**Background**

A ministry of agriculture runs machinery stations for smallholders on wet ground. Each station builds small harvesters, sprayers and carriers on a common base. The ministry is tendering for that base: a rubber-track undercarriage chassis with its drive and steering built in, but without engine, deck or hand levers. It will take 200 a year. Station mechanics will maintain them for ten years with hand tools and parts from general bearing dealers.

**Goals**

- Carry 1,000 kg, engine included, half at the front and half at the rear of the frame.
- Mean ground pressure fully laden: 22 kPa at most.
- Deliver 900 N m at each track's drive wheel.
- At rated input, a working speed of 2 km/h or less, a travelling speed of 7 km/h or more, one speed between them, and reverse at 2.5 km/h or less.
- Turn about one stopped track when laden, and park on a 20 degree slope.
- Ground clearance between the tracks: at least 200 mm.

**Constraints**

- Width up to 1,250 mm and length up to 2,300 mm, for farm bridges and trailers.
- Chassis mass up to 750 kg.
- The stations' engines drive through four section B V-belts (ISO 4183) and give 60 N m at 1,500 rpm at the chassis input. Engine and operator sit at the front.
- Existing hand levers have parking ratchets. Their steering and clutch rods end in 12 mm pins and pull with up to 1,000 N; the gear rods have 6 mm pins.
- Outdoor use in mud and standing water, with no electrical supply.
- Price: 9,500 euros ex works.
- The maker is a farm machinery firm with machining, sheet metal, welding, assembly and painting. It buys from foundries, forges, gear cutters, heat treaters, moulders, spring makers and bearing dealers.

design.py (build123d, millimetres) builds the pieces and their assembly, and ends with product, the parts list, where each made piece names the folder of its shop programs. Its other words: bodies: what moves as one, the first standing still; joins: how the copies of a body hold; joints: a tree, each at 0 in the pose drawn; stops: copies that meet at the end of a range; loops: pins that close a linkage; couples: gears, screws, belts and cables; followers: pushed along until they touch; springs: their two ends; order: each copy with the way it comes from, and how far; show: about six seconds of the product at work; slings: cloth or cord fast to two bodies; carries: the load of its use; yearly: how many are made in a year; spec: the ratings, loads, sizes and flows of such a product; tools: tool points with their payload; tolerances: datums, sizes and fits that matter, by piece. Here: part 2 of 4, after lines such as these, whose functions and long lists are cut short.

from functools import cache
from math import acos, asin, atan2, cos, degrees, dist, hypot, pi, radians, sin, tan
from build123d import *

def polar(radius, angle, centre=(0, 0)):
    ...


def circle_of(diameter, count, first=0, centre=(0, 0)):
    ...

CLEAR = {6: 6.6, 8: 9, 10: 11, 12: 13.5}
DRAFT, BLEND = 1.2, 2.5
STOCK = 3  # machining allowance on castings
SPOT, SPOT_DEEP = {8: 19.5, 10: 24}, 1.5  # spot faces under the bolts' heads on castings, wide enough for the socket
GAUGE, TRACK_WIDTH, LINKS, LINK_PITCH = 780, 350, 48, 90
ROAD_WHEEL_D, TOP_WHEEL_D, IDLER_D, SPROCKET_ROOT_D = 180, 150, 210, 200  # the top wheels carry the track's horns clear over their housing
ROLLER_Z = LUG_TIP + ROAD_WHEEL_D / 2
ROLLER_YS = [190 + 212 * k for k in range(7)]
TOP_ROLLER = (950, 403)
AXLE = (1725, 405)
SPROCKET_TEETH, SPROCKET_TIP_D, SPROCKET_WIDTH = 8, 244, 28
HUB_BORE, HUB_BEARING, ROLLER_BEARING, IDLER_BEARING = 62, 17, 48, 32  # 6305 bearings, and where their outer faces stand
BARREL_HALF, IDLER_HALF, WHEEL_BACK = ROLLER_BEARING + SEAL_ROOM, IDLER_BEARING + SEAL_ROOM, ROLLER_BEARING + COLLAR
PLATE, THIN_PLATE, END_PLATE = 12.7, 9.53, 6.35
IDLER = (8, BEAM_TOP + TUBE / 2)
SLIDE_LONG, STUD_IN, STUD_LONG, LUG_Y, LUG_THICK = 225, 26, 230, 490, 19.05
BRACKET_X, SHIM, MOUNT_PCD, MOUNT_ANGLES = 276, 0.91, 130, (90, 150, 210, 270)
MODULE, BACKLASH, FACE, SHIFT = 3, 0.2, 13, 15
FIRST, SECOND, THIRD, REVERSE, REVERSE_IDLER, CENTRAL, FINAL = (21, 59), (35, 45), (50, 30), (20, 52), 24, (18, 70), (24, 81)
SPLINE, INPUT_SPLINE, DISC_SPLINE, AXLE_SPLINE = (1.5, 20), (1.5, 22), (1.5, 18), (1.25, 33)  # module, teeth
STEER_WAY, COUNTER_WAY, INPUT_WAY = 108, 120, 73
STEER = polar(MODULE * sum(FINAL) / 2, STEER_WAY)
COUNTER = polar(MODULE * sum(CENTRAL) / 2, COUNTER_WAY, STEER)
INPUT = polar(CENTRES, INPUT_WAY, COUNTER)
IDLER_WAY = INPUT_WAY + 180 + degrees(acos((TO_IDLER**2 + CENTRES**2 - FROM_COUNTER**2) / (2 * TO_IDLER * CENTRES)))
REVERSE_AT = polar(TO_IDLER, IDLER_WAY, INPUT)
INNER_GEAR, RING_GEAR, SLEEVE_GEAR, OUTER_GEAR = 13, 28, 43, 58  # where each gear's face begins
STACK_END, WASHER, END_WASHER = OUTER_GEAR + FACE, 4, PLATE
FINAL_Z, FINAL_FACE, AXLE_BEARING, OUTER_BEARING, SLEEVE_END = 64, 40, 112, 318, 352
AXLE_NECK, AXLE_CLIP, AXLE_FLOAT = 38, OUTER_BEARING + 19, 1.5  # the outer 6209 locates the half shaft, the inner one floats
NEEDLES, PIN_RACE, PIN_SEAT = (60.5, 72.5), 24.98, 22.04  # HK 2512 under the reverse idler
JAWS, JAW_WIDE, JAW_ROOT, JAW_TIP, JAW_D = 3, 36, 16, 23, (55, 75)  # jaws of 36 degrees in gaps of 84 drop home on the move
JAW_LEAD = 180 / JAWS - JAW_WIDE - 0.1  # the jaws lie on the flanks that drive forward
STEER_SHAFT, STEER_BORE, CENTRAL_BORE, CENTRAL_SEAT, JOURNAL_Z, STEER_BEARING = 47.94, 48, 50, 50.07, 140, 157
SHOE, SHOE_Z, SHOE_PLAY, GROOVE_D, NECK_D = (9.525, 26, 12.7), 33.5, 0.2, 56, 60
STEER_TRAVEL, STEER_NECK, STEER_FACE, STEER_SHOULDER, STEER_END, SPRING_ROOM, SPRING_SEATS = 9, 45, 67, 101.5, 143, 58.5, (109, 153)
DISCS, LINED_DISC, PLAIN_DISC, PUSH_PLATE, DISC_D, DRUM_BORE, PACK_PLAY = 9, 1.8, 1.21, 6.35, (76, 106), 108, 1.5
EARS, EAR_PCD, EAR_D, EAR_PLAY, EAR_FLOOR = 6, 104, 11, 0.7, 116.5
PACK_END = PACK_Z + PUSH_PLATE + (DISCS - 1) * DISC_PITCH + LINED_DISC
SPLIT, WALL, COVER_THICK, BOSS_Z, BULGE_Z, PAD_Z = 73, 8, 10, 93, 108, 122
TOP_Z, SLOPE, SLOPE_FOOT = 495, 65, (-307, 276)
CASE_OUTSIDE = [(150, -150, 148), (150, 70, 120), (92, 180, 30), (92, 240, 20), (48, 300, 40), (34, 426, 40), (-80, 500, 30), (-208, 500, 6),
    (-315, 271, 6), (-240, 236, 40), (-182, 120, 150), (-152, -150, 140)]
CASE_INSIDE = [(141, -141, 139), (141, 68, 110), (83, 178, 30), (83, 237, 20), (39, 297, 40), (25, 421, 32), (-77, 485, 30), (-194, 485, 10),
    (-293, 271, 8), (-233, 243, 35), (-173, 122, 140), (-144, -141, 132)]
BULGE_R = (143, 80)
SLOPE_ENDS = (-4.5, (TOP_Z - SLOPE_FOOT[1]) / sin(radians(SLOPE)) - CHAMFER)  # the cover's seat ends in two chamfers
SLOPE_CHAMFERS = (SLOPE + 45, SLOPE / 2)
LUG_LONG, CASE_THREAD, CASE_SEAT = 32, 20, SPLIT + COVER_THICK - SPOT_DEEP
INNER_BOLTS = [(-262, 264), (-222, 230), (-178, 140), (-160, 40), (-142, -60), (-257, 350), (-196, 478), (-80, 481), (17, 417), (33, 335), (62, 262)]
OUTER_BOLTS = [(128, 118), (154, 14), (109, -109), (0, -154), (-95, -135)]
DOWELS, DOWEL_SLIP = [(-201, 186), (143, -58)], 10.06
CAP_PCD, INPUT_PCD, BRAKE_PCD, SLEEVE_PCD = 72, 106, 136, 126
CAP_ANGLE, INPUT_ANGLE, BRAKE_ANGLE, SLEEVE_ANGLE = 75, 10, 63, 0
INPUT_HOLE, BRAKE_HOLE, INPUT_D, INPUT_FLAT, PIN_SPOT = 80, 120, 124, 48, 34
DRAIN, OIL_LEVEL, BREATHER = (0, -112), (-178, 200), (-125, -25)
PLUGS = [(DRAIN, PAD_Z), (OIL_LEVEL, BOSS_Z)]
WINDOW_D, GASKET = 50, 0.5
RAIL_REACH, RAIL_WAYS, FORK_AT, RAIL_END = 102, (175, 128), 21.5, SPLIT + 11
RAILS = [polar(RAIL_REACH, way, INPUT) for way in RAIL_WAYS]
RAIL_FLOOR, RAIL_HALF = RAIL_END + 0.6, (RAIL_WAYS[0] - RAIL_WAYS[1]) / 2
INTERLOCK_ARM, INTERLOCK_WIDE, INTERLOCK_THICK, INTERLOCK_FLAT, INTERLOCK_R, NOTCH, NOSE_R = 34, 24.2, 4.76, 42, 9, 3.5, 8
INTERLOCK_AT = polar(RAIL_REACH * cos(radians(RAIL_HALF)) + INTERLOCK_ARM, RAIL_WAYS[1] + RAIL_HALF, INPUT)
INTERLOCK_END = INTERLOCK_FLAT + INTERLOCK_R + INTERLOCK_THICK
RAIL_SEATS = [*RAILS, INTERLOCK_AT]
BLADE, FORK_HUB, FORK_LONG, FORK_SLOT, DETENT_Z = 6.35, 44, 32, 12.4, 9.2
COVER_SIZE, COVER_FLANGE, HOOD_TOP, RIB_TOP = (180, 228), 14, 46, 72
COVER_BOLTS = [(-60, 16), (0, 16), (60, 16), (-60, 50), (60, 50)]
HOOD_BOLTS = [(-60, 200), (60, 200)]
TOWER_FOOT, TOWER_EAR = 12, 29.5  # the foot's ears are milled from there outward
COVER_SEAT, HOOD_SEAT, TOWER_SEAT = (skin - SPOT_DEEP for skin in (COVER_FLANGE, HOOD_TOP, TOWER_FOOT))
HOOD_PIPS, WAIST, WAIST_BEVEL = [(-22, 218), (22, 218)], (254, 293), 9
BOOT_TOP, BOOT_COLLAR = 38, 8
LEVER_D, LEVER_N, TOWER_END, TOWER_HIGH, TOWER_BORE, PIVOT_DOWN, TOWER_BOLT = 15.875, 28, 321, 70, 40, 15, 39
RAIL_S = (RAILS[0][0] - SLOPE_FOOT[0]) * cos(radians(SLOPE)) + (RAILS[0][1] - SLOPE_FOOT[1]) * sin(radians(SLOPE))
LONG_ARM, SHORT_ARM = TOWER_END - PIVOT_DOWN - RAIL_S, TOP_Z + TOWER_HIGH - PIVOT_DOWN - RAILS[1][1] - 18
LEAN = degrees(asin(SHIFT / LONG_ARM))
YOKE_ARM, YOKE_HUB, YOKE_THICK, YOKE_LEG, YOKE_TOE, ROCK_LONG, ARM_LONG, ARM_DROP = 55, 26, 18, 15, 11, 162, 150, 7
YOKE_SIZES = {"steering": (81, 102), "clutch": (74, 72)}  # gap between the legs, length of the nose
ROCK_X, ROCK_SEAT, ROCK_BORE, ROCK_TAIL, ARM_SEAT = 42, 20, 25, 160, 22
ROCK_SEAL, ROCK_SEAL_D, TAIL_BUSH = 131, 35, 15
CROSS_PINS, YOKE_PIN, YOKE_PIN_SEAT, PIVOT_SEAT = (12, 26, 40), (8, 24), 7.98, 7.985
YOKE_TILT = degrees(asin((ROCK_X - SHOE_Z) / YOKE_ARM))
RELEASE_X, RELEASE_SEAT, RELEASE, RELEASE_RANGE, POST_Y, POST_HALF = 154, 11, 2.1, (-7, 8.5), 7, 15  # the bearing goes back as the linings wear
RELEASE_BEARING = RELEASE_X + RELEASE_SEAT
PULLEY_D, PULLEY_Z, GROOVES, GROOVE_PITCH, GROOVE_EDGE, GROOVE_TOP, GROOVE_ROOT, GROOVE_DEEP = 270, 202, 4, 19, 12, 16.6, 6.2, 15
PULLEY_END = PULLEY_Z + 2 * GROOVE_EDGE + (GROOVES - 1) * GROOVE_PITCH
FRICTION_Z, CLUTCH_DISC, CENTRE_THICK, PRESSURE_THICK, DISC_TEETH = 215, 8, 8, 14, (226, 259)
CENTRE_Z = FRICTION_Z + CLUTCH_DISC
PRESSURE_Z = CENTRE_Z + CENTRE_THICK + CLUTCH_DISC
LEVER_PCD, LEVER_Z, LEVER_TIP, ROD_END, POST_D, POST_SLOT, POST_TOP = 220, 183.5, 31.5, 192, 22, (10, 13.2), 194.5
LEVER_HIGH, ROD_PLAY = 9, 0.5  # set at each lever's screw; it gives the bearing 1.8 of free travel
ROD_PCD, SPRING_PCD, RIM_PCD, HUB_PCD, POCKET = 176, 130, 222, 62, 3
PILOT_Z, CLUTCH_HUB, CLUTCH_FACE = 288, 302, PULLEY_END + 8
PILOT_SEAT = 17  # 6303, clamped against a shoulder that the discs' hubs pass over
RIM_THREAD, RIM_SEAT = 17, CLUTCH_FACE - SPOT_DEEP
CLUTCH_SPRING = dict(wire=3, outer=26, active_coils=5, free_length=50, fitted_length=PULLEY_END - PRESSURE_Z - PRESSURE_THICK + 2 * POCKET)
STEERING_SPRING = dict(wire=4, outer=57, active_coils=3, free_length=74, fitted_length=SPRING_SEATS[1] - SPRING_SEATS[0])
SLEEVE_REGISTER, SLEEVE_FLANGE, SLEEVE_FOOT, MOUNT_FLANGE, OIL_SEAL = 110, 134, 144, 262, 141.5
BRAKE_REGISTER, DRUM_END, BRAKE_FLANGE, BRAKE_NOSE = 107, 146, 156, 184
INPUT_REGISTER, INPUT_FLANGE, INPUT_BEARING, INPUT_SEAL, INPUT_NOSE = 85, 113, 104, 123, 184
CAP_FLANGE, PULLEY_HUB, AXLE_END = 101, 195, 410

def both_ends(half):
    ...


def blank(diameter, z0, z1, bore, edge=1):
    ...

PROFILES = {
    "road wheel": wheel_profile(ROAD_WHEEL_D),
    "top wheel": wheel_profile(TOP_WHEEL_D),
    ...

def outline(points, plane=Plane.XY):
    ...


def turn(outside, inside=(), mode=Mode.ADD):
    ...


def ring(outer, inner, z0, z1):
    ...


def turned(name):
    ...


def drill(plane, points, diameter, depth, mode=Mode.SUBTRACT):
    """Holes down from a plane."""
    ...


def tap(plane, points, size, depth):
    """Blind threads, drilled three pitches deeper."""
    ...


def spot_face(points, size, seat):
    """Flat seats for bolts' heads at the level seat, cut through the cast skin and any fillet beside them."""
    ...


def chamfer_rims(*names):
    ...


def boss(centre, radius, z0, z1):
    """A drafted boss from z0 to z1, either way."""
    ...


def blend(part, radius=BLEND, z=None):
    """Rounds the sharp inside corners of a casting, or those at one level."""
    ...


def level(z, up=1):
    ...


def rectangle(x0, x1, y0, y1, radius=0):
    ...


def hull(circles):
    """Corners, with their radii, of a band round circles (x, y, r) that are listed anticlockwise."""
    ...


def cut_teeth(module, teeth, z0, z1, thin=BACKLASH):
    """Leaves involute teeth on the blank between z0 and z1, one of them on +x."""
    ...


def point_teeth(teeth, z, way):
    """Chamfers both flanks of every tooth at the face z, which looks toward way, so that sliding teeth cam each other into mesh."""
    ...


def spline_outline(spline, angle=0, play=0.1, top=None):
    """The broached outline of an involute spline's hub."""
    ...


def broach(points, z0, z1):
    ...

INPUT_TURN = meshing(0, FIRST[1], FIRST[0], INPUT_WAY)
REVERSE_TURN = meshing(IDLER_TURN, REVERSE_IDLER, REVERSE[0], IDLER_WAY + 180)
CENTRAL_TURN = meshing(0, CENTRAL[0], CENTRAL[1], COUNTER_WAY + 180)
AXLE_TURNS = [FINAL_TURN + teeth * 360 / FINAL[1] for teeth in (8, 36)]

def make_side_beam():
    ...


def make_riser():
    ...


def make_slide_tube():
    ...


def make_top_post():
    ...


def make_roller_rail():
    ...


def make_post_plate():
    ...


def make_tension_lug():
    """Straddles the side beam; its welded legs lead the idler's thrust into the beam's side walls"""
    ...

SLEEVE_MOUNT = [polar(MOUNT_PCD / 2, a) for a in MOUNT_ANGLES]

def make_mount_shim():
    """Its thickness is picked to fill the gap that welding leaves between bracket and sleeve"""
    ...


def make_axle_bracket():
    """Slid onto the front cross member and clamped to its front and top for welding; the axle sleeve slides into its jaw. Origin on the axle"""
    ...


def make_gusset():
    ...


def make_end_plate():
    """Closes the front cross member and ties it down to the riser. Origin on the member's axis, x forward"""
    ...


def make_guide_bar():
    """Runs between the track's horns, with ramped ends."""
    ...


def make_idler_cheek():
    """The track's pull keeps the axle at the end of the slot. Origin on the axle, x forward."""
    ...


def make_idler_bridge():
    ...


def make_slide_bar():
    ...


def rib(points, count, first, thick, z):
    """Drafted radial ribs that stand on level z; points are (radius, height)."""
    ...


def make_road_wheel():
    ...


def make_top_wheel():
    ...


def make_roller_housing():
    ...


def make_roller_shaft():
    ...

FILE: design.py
def lighten(count, pcd, diameter, half, first=0):
    """Cast holes through a web, drafted from the parting at z = 0."""
    for way in (1, -1):
        with Locations(*[Plane((*p, 0), z_dir=(0, 0, way)) for p in circle_of(pcd, count, first)]):
            Cone(diameter / 2, diameter / 2 + half / 10, half, align=(Align.CENTER, Align.CENTER, Align.MIN), mode=Mode.SUBTRACT)


def idler_casting():
    half = [(IDLER_D + 4, 19), (IDLER_D - 18, 19, 2), (IDLER_D - 20, 5, 5), (83, 5, 6), (80.5, IDLER_HALF + 2)]
    with BuildPart() as casting:
        turn(both_ends(half)[:5] + [(IDLER_D + 5, 0)] + half, [(53, -IDLER_HALF - 2), (50, 0), (53, IDLER_HALF + 2)])
        lighten(6, 138, 32, 8)
    return casting.part


def make_idler():
    with BuildPart() as idler:
        add(idler_casting())
        turn(*PROFILES["idler"], mode=Mode.INTERSECT)
    return idler.part


def make_idler_axle():
    return turned("idler axle")


def make_seal_collar():
    return turned("seal collar")


def sprocket_casting():
    """Teeth as cast, on a rim with a thinner web; the track's middle is at half the gauge."""
    mid, root, tip = GAUGE / 2, SPROCKET_ROOT_D / 2, SPROCKET_TIP_D / 2
    teeth = [(*polar(r, 360 / SPROCKET_TEETH * k + a), edge) for k in range(SPROCKET_TEETH)
        for r, a, edge in ((root + 1.5, -11, 8), (tip, -3.6, 4), (tip, 3.6, 4), (root + 1.5, 11, 8))]
    with BuildPart() as casting:
        extrude(outline(teeth, level(mid)), SPROCKET_WIDTH / 2, both=True, taper=3)
        for way in (1, -1):
            face = [(76, mid + way * 7, 4), (166, mid + way * 7, 4), (170, mid + way * 15), (72, mid + way * 15)]
            revolve(outline([(d / 2, *rest) for d, *rest in face], Plane.XZ), Axis.Z, mode=Mode.SUBTRACT)
        turn([(65, AXLE_CLIP - 2.5), (66, 352), (71, 352), (73, mid), (72, AXLE_END + 2.5)])
    return casting.part


def make_sprocket():
    with BuildPart() as sprocket:
        add(sprocket_casting())
        turn(*PROFILES["sprocket"], mode=Mode.INTERSECT)
        broach(spline_outline(AXLE_SPLINE), OUTER_BEARING, AXLE_END + 1)
    return sprocket.part


# ---------------------------------------------------------------- gearbox castings

SLOPE_PLANE = Plane((*SLOPE_FOOT, 0), x_dir=(0, 0, 1), z_dir=(-sin(radians(SLOPE)), cos(radians(SLOPE)), 0))  # x across, y up the slope
TOP_PLANE = Plane((0, TOP_Z, 0), x_dir=(0, 0, 1), z_dir=(0, 1, 0))  # x across, y forward
FRONT_PLANE = Plane((95, 0, 0), x_dir=(0, 1, 0), z_dir=(1, 0, 0))  # x up, y across
ROCK_Z, PAD_BRIDGE = STEER[1] + YOKE_ARM, polar(81, STEER_WAY)
ROCK_RIBS = [rectangle(54, 110, ROCK_Z - 24, ROCK_Z + 24, 14),  # front and rear, they bear both ends of the steering rock shafts
    [(-215, ROCK_Z - 22), (-195, ROCK_Z - 22, 4), (-195, ROCK_Z + 9, 10), (-207, ROCK_Z + 29), (-235, ROCK_Z + 29)]]
ROCK_HOLES, ROCK_DEEP = [(ROCK_Z, -ROCK_X), (ROCK_Z, ROCK_X)], ROCK_SEAL + ROCK_TAIL + 0.5
SEAL_PLANE = Plane.YZ.offset(STEER[0] + ROCK_SEAL)  # floor of the rock shafts' seals
TOWER_AT = (2 * FORK_AT, RAILS[1][0])
TOWER_HOLES = [(0, -TOWER_BOLT), (0, TOWER_BOLT)]
WINDOW = (0, round(RAIL_S))
CAP_HOLES = {shaft: circle_of(CAP_PCD, 4, CAP_ANGLE, shaft) for shaft in (INPUT, COUNTER)}
INPUT_HOLES = circle_of(INPUT_PCD, 4, INPUT_ANGLE, INPUT)
BRAKE_HOLES = circle_of(BRAKE_PCD, 4, BRAKE_ANGLE, STEER)
SLEEVE_HOLES = circle_of(SLEEVE_PCD, 6, SLEEVE_ANGLE)


def bulge(wall=0):
    return hull([(0, 0, BULGE_R[0] - wall), (*STEER, BULGE_R[1] - wall)])


def side_features(casting, way, outer):
    """What both sides of the case carry: the final drive's bulge, its pads, and bosses for bearings and rails."""
    extrude(outline(bulge(), level(way * (outer - 1))), way * (BULGE_Z + WALL - outer + 1), taper=2)
    fillet(casting.edges().group_by(Axis.Z)[-(way > 0)], 2)
    blend(casting.part, z=way * outer)
    for centre, radius in (((0, 0), 80), (STEER, 76), (PAD_BRIDGE, 34)):
        boss(centre, radius, way * (BULGE_Z + 2), way * (PAD_Z + STOCK))
    for centre, radius in ((COUNTER, 48), (INPUT, INPUT_D / 2 + 2 if way > 0 else 48)):
        boss(centre, radius, way * (outer - 1), way * (BOSS_Z + STOCK))
    for centre in RAIL_SEATS:
        boss(centre, 17, way * (outer - 1), way * (RAIL_END + 6))
    extrude(outline(bulge(WALL), level(way * (SPLIT - STOCK))), way * (BULGE_Z - SPLIT + STOCK), taper=DRAFT, mode=Mode.SUBTRACT)
    blend(casting.part, z=way * BULGE_Z)


def face_pads(way):
    for centres, radius, z in (([(0, 0), STEER], 84, PAD_Z), ([PAD_BRIDGE], 36, PAD_Z), ([COUNTER], 50, BOSS_Z), ([INPUT], INPUT_D / 2 + 4 if way > 0 else 50, BOSS_Z),
        ([REVERSE_AT], PIN_SPOT / 2, BOSS_Z) if way > 0 else ([OIL_LEVEL], 19, BOSS_Z)):
        drill(level(way * z, -way), [(x, y * -way) for x, y in centres], 2 * radius, STOCK + 1)


@cache
def case_casting():
    """The deep half, open toward +z."""
    rim = SPLIT + STOCK
    with BuildPart() as room:
        extrude(outline(CASE_INSIDE, level(rim)), -rim - SPLIT, taper=1.05)
        fillet(room.edges().group_by(Axis.Z)[0], 3)
        for centre in INNER_BOLTS + DOWELS[:1]:
            with Locations((*centre, -SPLIT)):
                Cone(13, 10, rim + SPLIT, align=(Align.CENTER, Align.CENTER, Align.MIN), mode=Mode.SUBTRACT)
        for rib_outline in ROCK_RIBS:
            extrude(outline(rib_outline, level(-SPLIT)), rim + SPLIT, taper=1.05, mode=Mode.SUBTRACT)
    with BuildPart() as casting:
        extrude(outline(CASE_OUTSIDE, level(rim)), -rim - SPLIT - WALL, taper=1.05)
        fillet(casting.edges().group_by(Axis.Z)[0], 2)
        for centre in OUTER_BOLTS + DOWELS[1:]:
            boss(centre, 11.5, rim, SPLIT - LUG_LONG)
        add(room.part, mode=Mode.SUBTRACT)
        side_features(casting, -1, SPLIT + WALL)
        for centre, z in PLUGS:
            boss(centre, 17, 13 - z, -z - STOCK)
    return casting.part


def make_case():
    with BuildPart() as case:
        add(case_casting())
        for plane in (level(SPLIT), SLOPE_PLANE, TOP_PLANE):
            split(bisect_by=plane, keep=Keep.BOTTOM)
        for end, angle in zip(SLOPE_ENDS, SLOPE_CHAMFERS):
            split(bisect_by=Plane((*polar(end, SLOPE, SLOPE_FOOT), 0), z_dir=(*polar(1, angle + 90), 0)), keep=Keep.BOTTOM)
        split(bisect_by=level(-PAD_Z))
        face_pads(-1)
        for centres, diameter in (([INPUT, COUNTER], 52), ([STEER], BRAKE_HOLE), ([(0, 0)], 100), ([DRAIN, OIL_LEVEL], 16),
            (CAP_HOLES[INPUT] + CAP_HOLES[COUNTER] + BRAKE_HOLES, 8), (SLEEVE_HOLES, 12)):
            drill(level(1 - SPLIT), centres, diameter, PAD_Z)
        for diameter, end in ((16, RAIL_END), (15.5, RAIL_FLOOR)):
            drill(level(1 - SPLIT), RAIL_SEATS, diameter, end - SPLIT + 1)
        tap(level(SPLIT), INNER_BOLTS + OUTER_BOLTS, 8, CASE_THREAD)
        drill(level(SPLIT), DOWELS, 10, 16)
        drill(SLOPE_PLANE, [WINDOW], WINDOW_D, 20)
        drill(SLOPE_PLANE, COVER_BOLTS + HOOD_BOLTS, 10, 22)
        drill(TOP_PLANE, [TOWER_AT], 44, 16)
        drill(TOP_PLANE, [(TOWER_AT[0], TOWER_AT[1] + y) for _, y in TOWER_HOLES], 8, 16)
        drill(TOP_PLANE, [BREATHER[::-1]], 20, 16)
        drill(SEAL_PLANE.offset(12), ROCK_HOLES, ROCK_SEAL_D, 12)
        with Locations(*[SEAL_PLANE.shift_origin(SEAL_PLANE.from_local_coords(centre)) for centre in ROCK_HOLES]):
            Cone(ROCK_BORE / 2, ROCK_SEAL_D / 2, 3, align=(Align.CENTER, Align.CENTER, Align.MAX), mode=Mode.SUBTRACT)  # the drill's point
        drill(SEAL_PLANE, ROCK_HOLES, ROCK_BORE, ROCK_DEEP)
    return case.part


@cache
def side_cover_casting():
    under, top = SPLIT - STOCK, SPLIT + COVER_THICK
    edge = [*CASE_OUTSIDE[:6], (-71.5, TOP_Z - 0.5, 30), (-204.5, TOP_Z - 0.5, 6), (-309.5, 269, 6), *CASE_OUTSIDE[9:]]
    post = INPUT[1] - YOKE_ARM
    with BuildPart() as casting:
        extrude(outline(edge, level(under)), top - under, taper=2)
        for centre in OUTER_BOLTS + DOWELS[1:]:
            boss(centre, 11.5, under, top)
        side_features(casting, 1, top)
        boss(REVERSE_AT, 19, top - 1, BOSS_Z + STOCK)
        extrude(outline(rectangle(POST_Y - POST_HALF, POST_Y + POST_HALF, post - 20, post + 20, 6), level(top - 1)), RELEASE_X + 18 - top,
            taper=DRAFT)  # bears the clutch shaft
    return casting.part


def make_side_cover():
    with BuildPart() as cover:
        add(side_cover_casting())
        split(bisect_by=level(SPLIT))
        face_pads(1)
        for centres, diameter in (([COUNTER], 52), ([INPUT], INPUT_HOLE), ([STEER], BRAKE_HOLE), ([(0, 0)], 100), ([REVERSE_AT], round(PIN_SEAT)),
            (CAP_HOLES[COUNTER] + INPUT_HOLES + BRAKE_HOLES, 8), (SLEEVE_HOLES, 12), (INNER_BOLTS + OUTER_BOLTS, CLEAR[8]), (DOWELS, DOWEL_SLIP)):
            drill(level(PAD_Z), centres, diameter, PAD_Z)
        spot_face(INNER_BOLTS + OUTER_BOLTS, 8, CASE_SEAT)
        for diameter, end in ((16, RAIL_END), (15.5, RAIL_FLOOR)):
            drill(level(end), RAIL_SEATS, diameter, end)
        drill(FRONT_PLANE.offset(POST_Y - 75), [(INPUT[1] - YOKE_ARM, RELEASE_X)], ARM_SEAT, 40)
    return cover.part


HOOD_ROOM = [(-64, 84, 10), (64, 84, 10), (64, 185, 5), (45, 185, 8), (45, 208, 6), (-45, 208, 6), (-45, 185, 8), (-64, 185, 5)]


@cache
def shift_cover_casting():
    """x across, y up the slope: flange, cross rib, hood and the tower of the long lever."""
    half, long = COVER_SIZE[0] / 2, COVER_SIZE[1]
    with BuildPart() as casting:
        extrude(outline(rectangle(-half, half, 0, long, 8), level(-STOCK)), COVER_FLANGE + STOCK, taper=2)
        extrude(outline(rectangle(-76, 76, 72, 219, 16), level(COVER_FLANGE - 1)), HOOD_TOP - COVER_FLANGE + 1, taper=4)
        fillet(casting.edges().group_by(Axis.Z)[-1], 5)
        loft([outline(rectangle(-half + 3, half - 3, 64, 79), level(COVER_FLANGE - 1)), outline(rectangle(-68, 68, 68, 76), level(RIB_TOP))])  # its top narrowed to fit the vise
        extrude(outline(rectangle(-25, 25, 74, 124, 8), level(HOOD_TOP - 1)), 6, taper=20)
        tower = [(-44, 194, 8), (44, 194, 8), (44, 238, 5), (30, 250, 8), (30, TOWER_END - 28, 3), (38, TOWER_END - 28, 3), (38, TOWER_END, 9),
            (-38, TOWER_END, 9), (-38, TOWER_END - 28, 3), (-30, TOWER_END - 28, 3), (-30, 250, 8), (-44, 238, 5)]
        extrude(outline(tower, level(-STOCK)), 2 * LEVER_N + STOCK, taper=DRAFT)
        extrude(outline(HOOD_ROOM, level(-STOCK)), HOOD_TOP - 7 + STOCK, taper=2, mode=Mode.SUBTRACT)
        blend(casting.part)
        for way in (1, -1):
            bevel = [outline(rectangle(way * x, way * 45, WAIST[0] + end, WAIST[1] - 3 - end), level(2 * LEVER_N + up)).outer_wire()
                for x, end, up in ((27 - WAIST_BEVEL, 0, 1), (31, 3, -WAIST_BEVEL - 3))]
            add(Solid.make_loft(bevel, ruled=True), mode=Mode.SUBTRACT)
        with Locations(*[(*centre, 2 * LEVER_N - 1) for centre in HOOD_PIPS]):
            Cone(6, 3, 4, align=(Align.CENTER, Align.CENTER, Align.MIN))
    return casting.part


def make_shift_cover():
    with BuildPart() as cover:
        add(shift_cover_casting())
        split(bisect_by=Plane.XY)
        drill(level(HOOD_TOP + 1), COVER_BOLTS + HOOD_BOLTS, CLEAR[10], HOOD_TOP + 1)
        spot_face(COVER_BOLTS, 10, COVER_SEAT)
        spot_face(HOOD_BOLTS, 10, HOOD_SEAT)
        drill(Plane.ZX.offset(TOWER_END + 1), [(LEVER_N, 0)], TOWER_BORE, TOWER_END - 203)
        drill(level(RIB_TOP), [(0, TOWER_END - PIVOT_DOWN)], 8.1, RIB_TOP)
    return cover.part


def make_cover_gasket():
    with BuildPart() as gasket:
        extrude(outline(rectangle(-SPLIT - 4, SPLIT, 2, COVER_SIZE[1] - 2, 5)), GASKET)
        drill(level(GASKET), [WINDOW], WINDOW_D, GASKET)
        drill(level(GASKET), COVER_BOLTS + HOOD_BOLTS, CLEAR[10], GASKET)
    return gasket.part


def shift_tower_casting():
    with BuildPart() as casting:
        extrude(outline(rectangle(-28.5, 28.5, -50, 50, 12), level(-STOCK)), TOWER_FOOT + STOCK, taper=2)
        extrude(outline(rectangle(-27.5, 27.5, -27.5, 27.5, 10), level(TOWER_FOOT - 1)), TOWER_HIGH - TOWER_FOOT + 1, taper=DRAFT)
        fillet(casting.edges().group_by(Axis.Z)[-1], 3)
        blend(casting.part)
    return casting.part


def make_shift_tower():
    with BuildPart() as tower:
        add(shift_tower_casting())
        split(bisect_by=Plane.XY)
        drill(level(TOWER_HIGH), [(0, 0)], TOWER_BORE, TOWER_HIGH)
        drill(level(TOWER_FOOT), TOWER_HOLES, CLEAR[8], TOWER_FOOT)
        for way in (1, -1):
            extrude(outline(rectangle(-TOWER_EAR, TOWER_EAR, way * TOWER_EAR, way * 2 * TOWER_EAR), level(TOWER_SEAT)), SPOT_DEEP + BLEND, mode=Mode.SUBTRACT)
        drill(Plane.XZ.offset(30), [(0, TOWER_HIGH - PIVOT_DOWN)], 8.1, 60)
    return tower.part


SLEEVE_CORE = [(78, 106.2), (78, 126), (66, 128), (66, 321), (78, 323), (78, SLEEVE_END + 3.8)]


def axle_sleeve_casting():
    """Parted through its axis, round one core."""
    with BuildPart() as casting:
        turn([(78, 106.2), (105, 107), (105, 116, 2), (155, 120), (155, 138), (98, 142.5, 2), (98, 148, 6), (82, 162, 10), (82, 253, 6), (165, 260),
            (165, BRACKET_X + 1.5), (88, BRACKET_X + 7.5, 3), (88, 296, 6), (104, 308, 6), (104, SLEEVE_END + STOCK), (78, SLEEVE_END + 3.8)], SLEEVE_CORE)
    return casting.part


def make_axle_sleeve():
    with BuildPart() as sleeve:
        add(axle_sleeve_casting())
        turn(*PROFILES["axle sleeve"], mode=Mode.INTERSECT)
        add(ring(170, 100, SLEEVE_FLANGE, SLEEVE_FOOT), mode=Mode.SUBTRACT)  # seat of the bolts' heads
        add(ring(170, 90, BRACKET_X, BRACKET_X + 16), mode=Mode.SUBTRACT)  # seat in the bracket
        chamfer_rims("sleeve end", "mount flange", "sleeve flange")
        drill(level(SLEEVE_FLANGE), SLEEVE_HOLES, CLEAR[12], 16)
        drill(level(BRACKET_X), SLEEVE_HOLES, 25, 22)  # for the socket wrench
        drill(level(BRACKET_X), SLEEVE_MOUNT, 12, 22)
    return sleeve.part


DRUM_HOLES = circle_of(BRAKE_PCD, 4, BRAKE_ANGLE)
EAR_PLACES = circle_of(EAR_PCD, EARS)


def brake_housing_casting():
    low, parting, high = BRAKE_REGISTER - STOCK, PAD_Z - STOCK, DRUM_END + STOCK
    with BuildPart() as casting:
        turn([(125, low), (126, parting, 2), (156, parting), (154.6, high)], [(95, low), (94, parting), (102, high)])
    return casting.part


def make_brake_housing():
    """The drum of the disc pack: its lip keeps the pressure plate, its slots take the plain plates' ears."""
    with BuildPart() as housing:
        add(brake_housing_casting())
        turn(*PROFILES["brake housing"], mode=Mode.INTERSECT)
        drill(level(DRUM_END), EAR_PLACES, EAR_D + EAR_PLAY, DRUM_END - EAR_FLOOR)
        drill(level(DRUM_END), DRUM_HOLES, CLEAR[8], DRUM_END - PAD_Z)
    return housing.part


BRAKE_CORE = [(68, PACK_END - STOCK), (66, STEER_BEARING + 14, 3)]


def brake_cover_casting():
    low, face = PACK_END - STOCK, BRAKE_FLANGE + STOCK
    with BuildPart() as casting:
        turn([(113, low), (114, DRUM_END - STOCK, 2), (155, DRUM_END - STOCK), (156, face), (101, face, 2), (100, 168, 3), (87, 168, 2), (86, 182, 5)],
            BRAKE_CORE)
    return casting.part


def make_brake_cover():
    """Backs the disc pack and carries the steering shaft's bearing; it comes off for new discs."""
    with BuildPart() as cover:
        add(brake_cover_casting())
        turn(*PROFILES["brake cover"], mode=Mode.INTERSECT)
        chamfer_rims("brake cover")
        drill(level(BRAKE_FLANGE), DRUM_HOLES, CLEAR[8], BRAKE_FLANGE - DRUM_END)
    return cover.part


def input_housing_casting():
    """Its flange has a flat beside the reverse pin's bolt"""
    face = INPUT_FLANGE + STOCK
    with BuildPart() as casting:
        turn([(85, 82), (86, 90, 2), (INPUT_D + 5, 90), (INPUT_D + 6.2, face), (90, face, 2), (89, 137, 2), (47, 137, 2), (45, INPUT_NOSE + STOCK)],
            [(66, 82), (63, 115, 3)])
        split(bisect_by=Plane((*polar(INPUT_FLAT, IDLER_WAY), face), z_dir=(*polar(1, IDLER_WAY), -tan(radians(DRAFT)))), keep=Keep.BOTTOM)
    return casting.part


def make_input_housing():
    with BuildPart() as housing:
        add(input_housing_casting())
        turn(*PROFILES["input housing"], mode=Mode.INTERSECT)
        drill(level(INPUT_FLANGE), circle_of(INPUT_PCD, 4, INPUT_ANGLE), CLEAR[8], 22)
    return housing.part


def make_bearing_cap():
    with BuildPart() as cap:
        turn(*PROFILES["bearing cap"])
        drill(level(CAP_FLANGE), circle_of(CAP_PCD, 4, CAP_ANGLE), CLEAR[8], 10)
    return cap.part


# ---------------------------------------------------------------- shafts and gears

TEETH = {  # module, teeth, from, to
    "first gear": [(MODULE, FIRST[1], 0, FACE)],
    "second gear": [(MODULE, SECOND[1], 0, FACE)],
    "third gear": [(MODULE, THIRD[1], 0, FACE)],
    "reverse gear": [(MODULE, REVERSE[1], 0, FACE)],
    "counter pinion": [(MODULE, CENTRAL[0], -INNER_GEAR, INNER_GEAR)],
    "first sliding gear": [(MODULE, FIRST[0], SLEEVE_GEAR, SLEEVE_GEAR + FACE)],
    "reverse sliding gear": [(MODULE, REVERSE[0], SLEEVE_GEAR, SLEEVE_GEAR + FACE)],
    "second sliding gear": [(MODULE, SECOND[0], RING_GEAR, RING_GEAR + FACE)],
    "third sliding gear": [(MODULE, THIRD[0], RING_GEAR, RING_GEAR + FACE)],
    "reverse idler": [(MODULE, REVERSE_IDLER, OUTER_GEAR, STACK_END)],
    "central gear": [(MODULE, CENTRAL[1], -11.5, 11.5)],
    "steering gear": [(MODULE, FINAL[0], STEER_FACE, STEER_END)],
    "final gear": [(MODULE, FINAL[1], FINAL_Z, FINAL_Z + FINAL_FACE)],
    "counter shaft": [(*SPLINE, -STACK_END, STACK_END)],
    "input shaft": [(*INPUT_SPLINE, -STACK_END, SPLIT + 5), (*DISC_SPLINE, *DISC_TEETH)],
    "half shaft": [(*AXLE_SPLINE, FINAL_Z + 2, 100), (*AXLE_SPLINE, 350, AXLE_END - 2)],
}
POINTED = {"first gear": -1, "second gear": 1, "third gear": 1, "reverse idler": -1, "first sliding gear": 1, "reverse sliding gear": 1,
    "second sliding gear": -1, "third sliding gear": -1}  # the way that the entering face looks
FINAL_WINDOWS, CENTRAL_WINDOWS = circle_of(150, 6), circle_of(124, 6)
HOLD_DOWN = {name: circle_of(100, 4) for name in ("first gear", "third sliding gear")}  # too wide for the vise, they are screwed down for pointing
HUB_SPLINES = {
    **{name: spline_outline(SPLINE) for name in ("first gear", "second gear", "third gear", "reverse gear", "counter pinion")},
    "first sliding gear": spline_outline(INPUT_SPLINE),
    "reverse sliding gear": spline_outline(INPUT_SPLINE, INPUT_TURN - REVERSE_TURN),
    "final gear": spline_outline(AXLE_SPLINE),
}


def toothed(name):
    """The turned blank with its hobbed teeth, pointed if they slide into mesh, and its broached spline."""
    with BuildPart() as gear:
        turn(*PROFILES[name])
        for module, teeth, z0, z1 in TEETH[name]:
            cut_teeth(module, teeth, z0, z1, BACKLASH if module >= MODULE else 0.05)
            if name in POINTED:
                point_teeth(teeth, z1 if POINTED[name] > 0 else z0, POINTED[name])
        if name in HUB_SPLINES:
            broach(HUB_SPLINES[name], -INNER_GEAR - 1, AXLE_BEARING + 1)
        if name in HOLD_DOWN:
            drill(level(z1), HOLD_DOWN[name], CLEAR[6], FACE)
    return gear.part


def make_first_gear():
    return toothed("first gear")


def make_second_gear():
    return toothed("second gear")


def make_third_gear():
    return toothed("third gear")


def make_reverse_gear():
    return toothed("reverse gear")


def make_counter_pinion():
    return toothed("counter pinion")


def make_first_sliding_gear():
    return toothed("first sliding gear")


def make_reverse_sliding_gear():
    return toothed("reverse sliding gear")


def make_second_sliding_gear():
    return toothed("second sliding gear")


def make_third_sliding_gear():
    return toothed("third sliding gear")


def make_reverse_idler():
    return toothed("reverse idler")


def make_counter_shaft():
    return toothed("counter shaft")


def make_input_shaft():
    return toothed("input shaft")

def make_half_shaft():
    with BuildPart() as shaft:
        add(toothed("half shaft"))
        tap(level(AXLE_END - 2), [(0, 0)], 16, 30)
        tap(level(FINAL_Z + 2, -1), [(0, 0)], 16, 30)
    return shaft.part


def make_final_gear():
    with BuildPart() as gear:
        add(toothed("final gear"))
        drill(level(AXLE_BEARING), FINAL_WINDOWS, 50, AXLE_BEARING)
    return gear.part


def jaw_gaps(first):
    """Outlines of the spaces between a clutch's jaws."""
    half = 180 / JAWS - JAW_WIDE / 2
    return [[polar(r, first + 360 / JAWS * k + a) for r, a in ((20, -half), (52, -half), (52, half), (20, half))] for k in range(JAWS)]


def make_central_gear():
    with BuildPart() as gear:
        add(toothed("central gear"))
        for way in (1, -1):
            extrude([outline(gap, level(way * JAW_ROOT)) for gap in jaw_gaps(JAW_LEAD)], way * (JAW_TIP - JAW_ROOT), mode=Mode.SUBTRACT)
        drill(level(12), CENTRAL_WINDOWS, 40, 24)
    return gear.part


OIL_HOLE = Plane.YZ.shift_origin((0, 0, (STEER_NECK + STEER_FACE) / 2)).offset(NECK_D / 2)


def make_steering_gear():
    """Jaws, groove for the shoes, final pinion, and the same teeth cut down to carry the brake's discs."""
    with BuildPart() as gear:
        add(toothed("steering gear"))
        extrude([outline(gap, level(JAW_ROOT)) for gap in jaw_gaps(180 / JAWS)], JAW_TIP - JAW_ROOT, mode=Mode.SUBTRACT)
        drill(OIL_HOLE, [(0, 0)], 5, 12)
    return gear.part


def make_spring_seat():
    return turned("spring seat")


def make_steering_shaft():
    return turned("steering shaft")


def make_reverse_pin():
    with BuildPart() as pin:
        turn(*PROFILES["reverse pin"])
        tap(level(BOSS_Z - 0.5), [(0, 0)], 10, 20)
    return pin.part


def make_gear_spacer():
    return turned("gear spacer")


def make_thrust_washer():
    return ring(40, 25.2, 0, WASHER)


def make_end_washer():
    return ring(58, 17, 0, END_WASHER)


def make_brake_plate():
    with BuildPart() as plate:
        with BuildSketch():
            Circle(DISC_D[1] / 2)
            with Locations(*EAR_PLACES):
                Circle(EAR_D / 2)
            Circle(DISC_D[0] / 2, mode=Mode.SUBTRACT)
        extrude(amount=PLAIN_DISC)
    return plate.part


def splined_disc(thick):
    """Slides on the cut-down teeth of a steering gear."""
    with BuildPart() as disc:
        Cylinder(DISC_D[1] / 2, thick, align=(Align.CENTER, Align.CENTER, Align.MIN))
        broach(spline_outline((MODULE, FINAL[0]), play=0.3, top=MODULE * FINAL[0] / 2 + 0.3), 0, thick)
    return disc.part


def make_brake_pressure_plate():
    """Turns with the steering gear, and spreads the push of its teeth over the linings."""
    return splined_disc(PUSH_PLATE)


def coil(wire, outer, fitted_length, **_):
    return ring(outer, outer - 2 * wire, 0, fitted_length)


def make_steering_spring():
    return coil(**STEERING_SPRING)


def make_clutch_spring():
    return coil(**CLUTCH_SPRING)


# ---------------------------------------------------------------- controls

FORK_OUTLINE = [(-22, -22, 22), (20, -22, 20), (58, -14, 30), (80, -31, 20), (RAIL_REACH + 8, -31, 4), (RAIL_REACH + 8, -21, 2),
    (RAIL_REACH - 21, -21, 21), (RAIL_REACH - 21, 21, 21), (RAIL_REACH + 8, 21, 2), (RAIL_REACH + 8, 31, 4), (80, 31, 20), (58, 14, 30),
    (20, 22, 20), (-22, 22, 22)]


def make_shift_fork():
    """Origin on its rail."""
    with BuildPart() as fork:
        with BuildSketch():
            add(outline(FORK_OUTLINE))
            with Locations(*[polar(FORK_HUB / 2, way * (90 - RAIL_HALF)) for way in (1, -1)]):
                Circle(NOSE_R)  # works the interlock
            Circle(14, mode=Mode.SUBTRACT)
        extrude(amount=BLADE)
    return fork.part


def interlock_notches():
    """One on each edge, where that side's fork stands in neutral; (z, y) of the piece."""
    floor, edge = BLADE / 2 + 0.3, INTERLOCK_WIDE / 2
    return [[(way * FORK_AT + z, way * y) for z, y in ((-floor - NOTCH - 1, edge + 1), (-floor, edge - NOTCH), (floor, edge - NOTCH),
        (floor + NOTCH + 1, edge + 1))] for way in (1, -1)]


INTERLOCK_EAR = [(-14.5, -14.5, 14), (14.5, -14.5, 3), (18, -INTERLOCK_WIDE / 2), (18, INTERLOCK_WIDE / 2), (14.5, 14.5, 3), (-14.5, 14.5, 14)]
INTERLOCK_HOLE = 16.25


def make_interlock():
    """Swings between the forks: one that leaves neutral pushes it onto the other and locks that. Origin on its rail"""
    outer, end, wall = INTERLOCK_ARM + INTERLOCK_THICK / 2, INTERLOCK_END, INTERLOCK_THICK
    bent = [(18, -end), (outer, -end, INTERLOCK_R + wall), (outer, end, INTERLOCK_R + wall), (18, end), (18, end - wall),
        (outer - wall, end - wall, INTERLOCK_R), (outer - wall, wall - end, INTERLOCK_R), (18, wall - end)]
    with BuildPart() as interlock:
        extrude(outline(bent, Plane.XZ), INTERLOCK_WIDE / 2, both=True)
        for z in (-end, end - wall):
            extrude(outline(INTERLOCK_EAR, level(z)), wall)
        drill(level(end), [(0, 0)], INTERLOCK_HOLE, 2 * end)
        for notch in interlock_notches():
            extrude(outline([(y, z) for z, y in notch], Plane.YZ), outer, mode=Mode.SUBTRACT)
    return interlock.part


def make_interlock_rail():
    return turned("interlock rail")


def make_fork_hub():
    """Origin in the middle of its fork's blade; the lever works in the groove."""
    with BuildPart() as hub:
        turn(*PROFILES["fork hub"])
        drill(Plane.XZ.offset(FORK_HUB / 2), [(0, DETENT_Z)], 8, FORK_HUB / 2)
    return hub.part


def make_first_rail():
    return turned("first rail")


def make_second_rail():
    return turned("second rail")


def lever_holes(name):
    """Across y, as (z, diameter): the pivot, the eye for the hand lever, and the finger's seat."""
    return [(0, PIVOT_SEAT), (PROFILES[name][0][-1][1] - 14, 6.2)] + [(-LONG_ARM, 10)] * (name == "long lever")


def lever(name):
    with BuildPart() as part:
        turn(*PROFILES[name])
        for z, diameter in lever_holes(name):
            drill(Plane.XZ.offset(10), [(0, z)], diameter, 20)
    return part.part


def make_long_lever():
    return lever("long lever")


def make_short_lever():
    return lever("short lever")


def make_pivot_ball():
    with BuildPart() as ball:
        turn(*PROFILES["pivot ball"])
        drill(Plane.XZ.offset(21), [(0, 0)], PIVOT_SEAT, 42)
    return ball.part


def make_shift_finger():
    return turned("shift finger")


def make_boot_collar():
    return turned("boot collar")


def yoke_outline(gap, nose):
    half, toe, crotch, hub = gap / 2 + YOKE_LEG, -YOKE_ARM - YOKE_TOE, gap / 2 - YOKE_ARM, YOKE_HUB / 2
    return [(-half, hub, 3), (-half, toe, 3), (-gap / 2, toe, 2), (-gap / 2, crotch, 24), (gap / 2, crotch, 24), (gap / 2, toe, 2),
        (half, toe, 3), (half, -hub, 10), (nose, -hub, 1), (nose, hub, 1)]


def yoke(gap, nose):
    """x along its shaft. The nose ends at the shaft's bearing, and the legs are thinner than the hub"""
    with BuildPart() as part:
        extrude(outline(yoke_outline(gap, nose)), YOKE_HUB / 2, both=True)
        for way in (1, -1):
            extrude(outline(rectangle(-nose, nose, -2 * YOKE_ARM, -YOKE_HUB / 2), level(way * YOKE_THICK / 2)), way * YOKE_HUB, mode=Mode.SUBTRACT)
        for y, diameter in ((0, ROCK_SEAT), (-YOKE_ARM, YOKE_PIN_SEAT)):
            drill(Plane.YZ.offset(nose), [(y, 0)], diameter, 2 * nose)
        drill(level(YOKE_HUB / 2), [(nose - back, 0) for back in CROSS_PINS], 6, YOKE_HUB)
    return part.part


def make_steering_yoke():
    return yoke(*YOKE_SIZES["steering"])


def make_clutch_yoke():
    return yoke(*YOKE_SIZES["clutch"])


def make_shoe():
    """Swivels on a yoke's pin and lies flat in the steering gear's groove."""
    with BuildPart() as shoe:
        Box(*SHOE)
        drill(Plane.YZ.offset(SHOE[0] / 2), [(0, 0)], YOKE_PIN[0] + 0.1, SHOE[0])
    return shoe.part


def rock_shaft(name, nose):
    with BuildPart() as shaft:
        turn(*PROFILES[name])
        drill(Plane.YZ.offset(ROCK_SEAT / 2), [(0, nose - back) for back in CROSS_PINS], 6, ROCK_SEAT)
    return shaft.part


def make_rock_shaft():
    return rock_shaft("rock shaft", YOKE_SIZES["steering"][1])


def make_clutch_shaft():
    return rock_shaft("clutch shaft", YOKE_SIZES["clutch"][1])


def make_control_arm():
    with BuildPart() as arm:
        with BuildSketch():
            add(outline(hull([(0, 0, 22), (ARM_LONG - 20, 0, 10)])))
            with Locations((ARM_LONG, 0)):
                Circle(15)
                Circle(6.2, mode=Mode.SUBTRACT)
            Circle(ARM_SEAT / 2 + 0.1, mode=Mode.SUBTRACT)
        extrude(amount=THIN_PLATE)
    return arm.part


# ---------------------------------------------------------------- clutch pulley

ROD_HOLES, SPRING_HOLES = circle_of(ROD_PCD, 3), circle_of(SPRING_PCD, 6, 30)
RIM_HOLES, HUB_HOLES, POST_HOLES = circle_of(RIM_PCD, 6, 30), circle_of(HUB_PCD, 3, 60), circle_of(LEVER_PCD, 3)


def pulley_casting():
    with BuildPart() as casting:
        turn([(80, PULLEY_HUB - STOCK), (82, PULLEY_Z - 3, 2), (PULLEY_D + 9, PULLEY_Z - 3), (PULLEY_D + 5, PULLEY_END + 3)],
            [(51, PULLEY_HUB - STOCK), (50, PULLEY_Z - 3), (51.5, FRICTION_Z + 3), (194, FRICTION_Z + 3, 3), (199, PULLEY_END + 3)])
    return casting.part


def make_pulley():
    with BuildPart() as pulley:
        add(pulley_casting())
        turn(*PROFILES["pulley"], mode=Mode.INTERSECT)
        drill(level(FRICTION_Z), ROD_HOLES, 12, FRICTION_Z - PULLEY_Z)
        tap(level(PULLEY_END), RIM_HOLES, 8, RIM_THREAD)
        tap(level(PULLEY_Z, -1), POST_HOLES, 10, 15)
    return pulley.part


def make_centre_plate():
    with BuildPart() as plate:
        turn(*PROFILES["centre plate"])
        drill(level(CENTRE_Z + CENTRE_THICK), ROD_HOLES, 12.2, CENTRE_THICK)
    return plate.part


def make_pressure_plate():
    with BuildPart() as plate:
        turn(*PROFILES["pressure plate"])
        drill(level(PRESSURE_Z + PRESSURE_THICK), ROD_HOLES, 8, PRESSURE_THICK)
        drill(level(PRESSURE_Z + PRESSURE_THICK), SPRING_HOLES, 27, POCKET)
    return plate.part


def clutch_cover_casting():
    face = CLUTCH_FACE
    with BuildPart() as casting:
        turn([(209, PULLEY_END - 6), (210, PULLEY_END - 3), (PULLEY_D + 3, PULLEY_END - 3), (PULLEY_D + 2, face), (80, face, 4),
            (78, CLUTCH_HUB + 3)], [(34, PULLEY_END - 6), (36, CLUTCH_HUB + 3)])
        rib([(35, CLUTCH_HUB - 2), (120, face + 1)], 3, 0, 10, face - 1)
    return casting.part


def make_clutch_cover():
    with BuildPart() as cover:
        add(clutch_cover_casting())
        turn(*PROFILES["clutch cover"], mode=Mode.INTERSECT)
        chamfer_rims("clutch hub")
        drill(level(CLUTCH_FACE), RIM_HOLES, CLEAR[8], CLUTCH_FACE - PULLEY_END)
        spot_face(RIM_HOLES, 8, RIM_SEAT)
        drill(level(PULLEY_END + POCKET), SPRING_HOLES, 27, 10)
        tap(level(CLUTCH_HUB), HUB_HOLES, 6, 12)
    return cover.part


def make_hub_cap():
    with BuildPart() as cap:
        turn(*PROFILES["hub cap"])
        drill(level(CLUTCH_HUB + 6), HUB_HOLES, CLEAR[6], 6)
    return cap.part


def make_release_rod():
    with BuildPart() as rod:
        turn(*PROFILES["release rod"])
        drill(Plane.YZ.offset(6), [(0, PRESSURE_Z - 5)], 4, 12)  # for the tommy bar that screws it in, with thread lock
    return rod.part


def make_release_sleeve():
    return turned("release sleeve")


def make_lever_post():
    """Screwed into the pulley's back, with its slot toward the middle, and locked by its nut."""
    with BuildPart() as post:
        turn(*PROFILES["lever post"])
        extrude(outline(rectangle(-POST_D, POST_D, -POST_SLOT[0] / 2, POST_SLOT[0] / 2), level(LEVER_Z - 6)), POST_SLOT[1], mode=Mode.SUBTRACT)
        drill(Plane.XZ.offset(POST_D / 2), [(0, LEVER_Z)], 6, POST_D)
    return post.part


ADJUSTER_X, LEVER_EYE = (ROD_PCD - LEVER_PCD) / 2, 6.1


def make_release_lever():
    """Origin on its pin, x outward, y toward the pulley. The release bearing lifts its tip; its screw, which sets it level, pushes a rod."""
    tip, half = (LEVER_TIP - LEVER_PCD / 2, RELEASE_BEARING + 12 + 3.5 - LEVER_Z), LEVER_HIGH / 2
    with BuildPart() as lever:
        with BuildSketch():
            add(outline([(0, half), (ADJUSTER_X - 8, half, 20), (tip[0], tip[1] + 3), (tip[0], tip[1] - 2), (ADJUSTER_X - 8, -half), (0, -half)]))
            Circle(6.5)
            with Locations(tip):
                Circle(3.5)
            Circle(LEVER_EYE / 2, mode=Mode.SUBTRACT)
        extrude(amount=THIN_PLATE)
        drill(Plane.XZ.offset(half), [(ADJUSTER_X, THIN_PLATE / 2)], 6, LEVER_HIGH)
    return lever.part


# ---------------------------------------------------------------- bought parts

HEX = {6: (10, 4), 8: (13, 5.3), 10: (16, 6.4), 12: (18, 7.5), 16: (24, 10), 20: (30, 12.5)}  # across flats, height of the head


def hexagon(flats, z0, z1):
    with BuildSketch(level(z0)) as sketch:
        RegularPolygon(flats / 2, 6, major_radius=False)
    extrude(sketch.sketch, z1 - z0)
    corner = flats / cos(radians(30))
    turn([(flats, z0), (corner + 0.1, z0 + flats / 16), (corner + 0.1, z1 - flats / 16), (flats, z1)], mode=Mode.INTERSECT)


@cache
def bolt(size, long):
    with BuildPart() as part:
        hexagon(HEX[size][0], 0, HEX[size][1])
        turn([(size, -long, -0.6), (size, 0)])
    return part.part


@cache
def nut(size, high, crown=()):
    with BuildPart() as part:
        hexagon(HEX[size][0], 0, high)
        if crown:
            turn(crown)
        drill(level(0, -1), [(0, 0)], size, 24)
    return part.part


@cache
def bearing(bore, outside, wide):
    """Inner and outer ring of a sealed ball bearing, on z = 0."""
    middle, rim = round(bore + 0.32 * (outside - bore), 1), outside - 0.3 * (outside - bore)
    balls = [(middle, wide / 2 - 1.5), (middle + 3, wide / 2 - 1), (middle + 3, wide / 2 + 1), (middle, wide / 2 + 1.5)]
    with BuildPart() as outer:
        turn([(outside, 0, -0.5), (outside, wide, -0.5)],
            [(rim, 0), (rim, 0.3), (middle + 0.1, 0.3), *[(d + 0.1, z) for d, z in balls], (middle + 0.1, wide - 0.3), (rim, wide - 0.3), (rim, wide)])
    with BuildPart() as inner:
        turn([(middle, 0), *balls, (middle, wide)], [(bore, 0, -0.8), (bore, wide, -0.8)])
    return inner.part, outer.part


def lip_seal(shaft, outside, wide):
    """Its lip faces z = 0: toward the oil in the gearbox, toward the mud on hubs and sprockets."""
    with BuildPart() as seal:
        turn([(outside, 0, -0.5), (outside, wide, -0.5)],
            [(outside - 5, 0), (outside - 5, wide - 2.5), (shaft + 3, wide - 2.5), (shaft + 3, 1), (shaft - 0.4, 1), (shaft - 0.4, 2), (shaft + 1, wide)])
    return seal.part


def circlip(outer, inner, thick):
    with BuildPart() as clip:
        add(ring(outer, inner, 0, thick))
        Box(outer, inner / 5, 3 * thick, align=(Align.MIN, Align.CENTER, Align.CENTER), mode=Mode.SUBTRACT)
    return clip.part


def revolved(outside, inside=()):
    with BuildPart() as part:
        turn(outside, inside)
    return part.part


def dowel(diameter, long):
    return revolved([(diameter, 0, -diameter / 10), (diameter, long, -diameter / 10)])


def plug(size, long, flats, high, crown=()):
    """A screwed plug, nipple or breather; its thread points to -z."""
    with BuildPart() as part:
        hexagon(flats, 0, high)
        turn([(size, -long, -0.5), (size, 0)])
        if crown:
            turn(crown)
    return part.part


def set_screw(size, long):
    with BuildPart() as screw:
        turn([(size, -long, -0.6), (size, 0)])
        with BuildSketch():
            RegularPolygon(size / 4, 6, major_radius=False)
        extrude(amount=-size / 2, mode=Mode.SUBTRACT)
    return screw.part


def clutch_disc():
    with BuildPart() as disc:
        turn([(160, 0), (160, CLUTCH_DISC), (84, CLUTCH_DISC), (44, 17), (44, 26, -1)], [(96, 0), (96, 2.5), (84, 2.5), (48, 12), (20, 12), (20, 26)])
        broach(spline_outline(DISC_SPLINE), 0, 27)
    return disc.part


def spring_pin(long):
    with BuildPart() as pin:
        turn([(6.04, -long / 2, -0.6), (6.04, long / 2, -0.6)], [(3.6, -long / 2), (3.6, long / 2)])
        Box(6, 0.6, long, align=(Align.MIN, Align.CENTER, Align.CENTER), mode=Mode.SUBTRACT)
    return pin.part


def boot(lean):
    """Plugs the tower's bore and grips the lever, which leans by so many degrees. Origin on the lever's pivot."""
    top, neck = PIVOT_DOWN, BOOT_TOP - 3
    outside = [(40.4, top - 3), (40.4, top), (44, top + 0.1), (44, top + 2), (30, 20), (38, 23), (27, 26), (37, 29), (25, 32), (33, neck - 1), (26, neck), (24, BOOT_TOP)]
    inside = [(35, top - 3), (35, top + 0.5), (24, 19), (20, 32), (15.4, neck), (15.4, BOOT_TOP)]
    with BuildPart() as part:
        for rows, mode in ((outside, Mode.ADD), (inside, Mode.SUBTRACT)):
            circles = [Wire.make_circle(d / 2, Plane((z * tan(radians(lean)) * min(max(z - top - 2, 0) / (neck - top - 2), 1), 0, z))) for d, z in rows]
            add(Solid.make_loft(circles, ruled=True), mode=mode)
    return part.part


# ---------------------------------------------------------------- places

SIDES = (-1, 1)  # copy 1 is on the left, copy 2 on the right
OVER = Rot(180, 0, 0)
FORWARD = Rot(-90, 0, 0)  # z to +y


def across(x, y, z):
    return Location(Plane.YZ.shift_origin((0, y, z)).offset(x))


def both(place, z=0):
    """A place and its opposite, z out from the middle."""
    return [place * OVER * Pos(0, 0, z), place * Pos(0, 0, z)]


GEARBOX = across(0, *AXLE)


def at(centre, z=0, turn=0, side=1):
    """In the gearbox; a piece on the left is turned over."""
    return GEARBOX * Pos(*centre) * Rot(0, 0, turn) * (OVER if side < 0 else Pos()) * Pos(0, 0, z)


def world(place, *point):
    return [round(v, 3) for v in (place * Pos(*point)).position]


def way_of(place, *direction):
    return [round(b - a, 5) for a, b in zip(place.position, (place * Pos(*direction)).position)]


ROAD = [across(side * GAUGE / 2, y, ROLLER_Z) for side in SIDES for y in ROLLER_YS]
TOP = [across(side * GAUGE / 2, *TOP_ROLLER) * Rot(0, 0, 180) for side in SIDES]
ROLLERS = ROAD + TOP
IDLERS = [across(side * GAUGE / 2, *IDLER) for side in SIDES]
HUBS = [(hub, ROLLER_BEARING) for hub in ROLLERS] + [(hub, IDLER_BEARING) for hub in IDLERS]
AXLES = [at((0, 0), 0, turn, side) for side, turn in zip(SIDES, AXLE_TURNS)]
STEERING = [at(STEER, 0, CENTRAL_TURN, side) for side in SIDES]
BRAKES = [at(STEER, 0, BRAKE_ANGLE * (1 - side), side) for side in SIDES]
CAPS = [at(INPUT, 0, 2 * CAP_ANGLE, -1), at(COUNTER, 0, 2 * CAP_ANGLE, -1), at(COUNTER)]
YOKES = [*[at((STEER[0], ROCK_Z), side * ROCK_X) * Rot(side * YOKE_TILT, 0, 0) for side in SIDES],
    at((INPUT[0], INPUT[1] - YOKE_ARM), RELEASE_X) * OVER]
YOKE_KINDS = ("steering", "steering", "clutch")
SHOE_X = YOKE_SIZES["steering"][0] / 2 - SHOE_PLAY - SHOE[0] / 2
SHOES = [at((STEER[0], ROCK_Z - YOKE_ARM * cos(radians(YOKE_TILT))), side * SHOE_Z) for side in SIDES]
PIN_TIPS = (31.5, 31.5, 22.5)
ROCKS = [yoke * Rot(0, 90, 0) for yoke in YOKES]
ARM_TURNS = (-ARM_DROP, 180 + ARM_DROP, -80)
FORKS = [at(rail, z, way + 180) for rail, way, z in zip(RAILS, RAIL_WAYS, (-FORK_AT - SHIFT, FORK_AT))]
COVER = GEARBOX * SLOPE_PLANE.offset(GASKET).location
TOWER = GEARBOX * TOP_PLANE.location * Pos(*TOWER_AT)
LONG_PIVOT = COVER * Pos(0, TOWER_END - PIVOT_DOWN, LEVER_N)
LEVERS = [LONG_PIVOT * Rot(0, 0, -LEAN) * FORWARD, TOWER * Pos(0, 0, TOWER_HIGH - PIVOT_DOWN)]
CLUTCH = at(INPUT, 0, 128)
POSTS = [CLUTCH * Rot(0, 0, 120 * k) * Pos(LEVER_PCD / 2, 0) for k in range(3)]
RELEASE_LEVERS = [post * Pos(0, 0, LEVER_Z) * Rot(90, 0, 0) for post in POSTS]
ADJUSTERS = [post * Pos(ADJUSTER_X, 0) for post in POSTS]
NOSE_OUT = RAIL_REACH * sin(radians(RAIL_HALF)) - FORK_HUB / 2
ON_LAND, IN_NOTCH = (degrees(asin((INTERLOCK_WIDE / 2 - deep + NOSE_R) / hypot(INTERLOCK_ARM, NOSE_OUT)) - atan2(NOSE_OUT, INTERLOCK_ARM))
    for deep in (0, NOTCH))
INTERLOCK = at(INTERLOCK_AT, 0, RAIL_WAYS[1] + RAIL_HALF + 180 + ON_LAND)
PLUNGER_BALL = 9.58  # from the rail's axis, seated in its groove

if __name__ == "__main__":
    M8x20, M8x25, M12x25 = bolt(8, 20), bolt(8, 25), bolt(12, 25)
    B6303, B6205, B6206, B6207 = bearing(PILOT_SEAT, 47, 14), bearing(25, 52, 15), bearing(30, 62, 16), bearing(35, 72, 17)
    B6209, B6305, B6909 = bearing(45, 85, 19), bearing(25, HUB_BORE, HUB_BEARING), bearing(45, 68, 12)
    beam, rail, riser, slide_tube, post, post_plate = make_side_beam(), make_roller_rail(), make_riser(), make_slide_tube(), make_top_post(), make_post_plate()
    lug, bracket, gusset, end_plate, shim = make_tension_lug(), make_axle_bracket(), make_gusset(), make_end_plate(), make_mount_shim()
    guide, cheek, bridge, slide = make_guide_bar(), make_idler_cheek(), make_idler_bridge(), make_slide_bar()
    housing, roller_shaft, road_wheel, top_wheel = make_roller_housing(), make_roller_shaft(), make_road_wheel(), make_top_wheel()
    idler, idler_axle, collar, sprocket = make_idler(), make_idler_axle(), make_seal_collar(), make_sprocket()
    sleeve, half_shaft, final_gear, end_washer = make_axle_sleeve(), make_half_shaft(), make_final_gear(), make_end_washer()
    steering_gear, steering_spring, spring_seat, brake_housing = make_steering_gear(), make_steering_spring(), make_spring_seat(), make_brake_housing()
    brake_cover, push_plate, brake_plate, brake_disc = make_brake_cover(), make_brake_pressure_plate(), make_brake_plate(), splined_disc(LINED_DISC)
    cap, washer, spacer, shift_fork, fork_hub, pivot_ball = make_bearing_cap(), make_thrust_washer(), make_gear_spacer(), make_shift_fork(), make_fork_hub(), make_pivot_ball()
    steering_yoke, shoe, steering_rock, arm, boot_collar = make_steering_yoke(), make_shoe(), make_rock_shaft(), make_control_arm(), make_boot_collar()
    rod, clutch_spring, adjuster, axle_clip = make_release_rod(), make_clutch_spring(), set_screw(6, 16), circlip(86.8, 80, 2)
    release_lever, lever_post, lined_clutch_disc, oil_plug = make_release_lever(), make_lever_post(), clutch_disc(), plug(16, 12, 21, 8)
    hub_clip, rail_clip, hub_seal, mud_seal, oil_seal = circlip(65, 55, 2), circlip(21, 15.2, 1), lip_seal(35, HUB_BORE, 7), lip_seal(60, 85, 10), lip_seal(52, 72, 8)
    nipple = plug(6, 6, 9, 4, [(4.5, 4), (4.5, 8), (6.5, 9), (6.5, 11), (4, 13)])
    plunger, ball = revolved([(8, 8.3, -0.6), (8, 24.3)], [(4.6, 8.3), (4.6, 14)]), Sphere(2.25)
    yoke_pin, cross_pin, lever_pin, pivot_pin, case_dowel = dowel(YOKE_PIN[0] + 0.01, YOKE_PIN[1]), spring_pin(YOKE_HUB), spring_pin(20), dowel(8.015, 50), dowel(10, 24)
    rock_seal, tail_bush = lip_seal(ROCK_BORE, ROCK_SEAL_D, 7), revolved(*blank(ROCK_BORE + 0.04, 0, TAIL_BUSH, ROCK_SEAT + 0.02, 0.5))
    stud = revolved([(20, -STUD_LONG, -0.6), (20, 0)])
    cap_nut = nut(20, 16, ((28.5, 16), (28.5, 40, 14.2)))
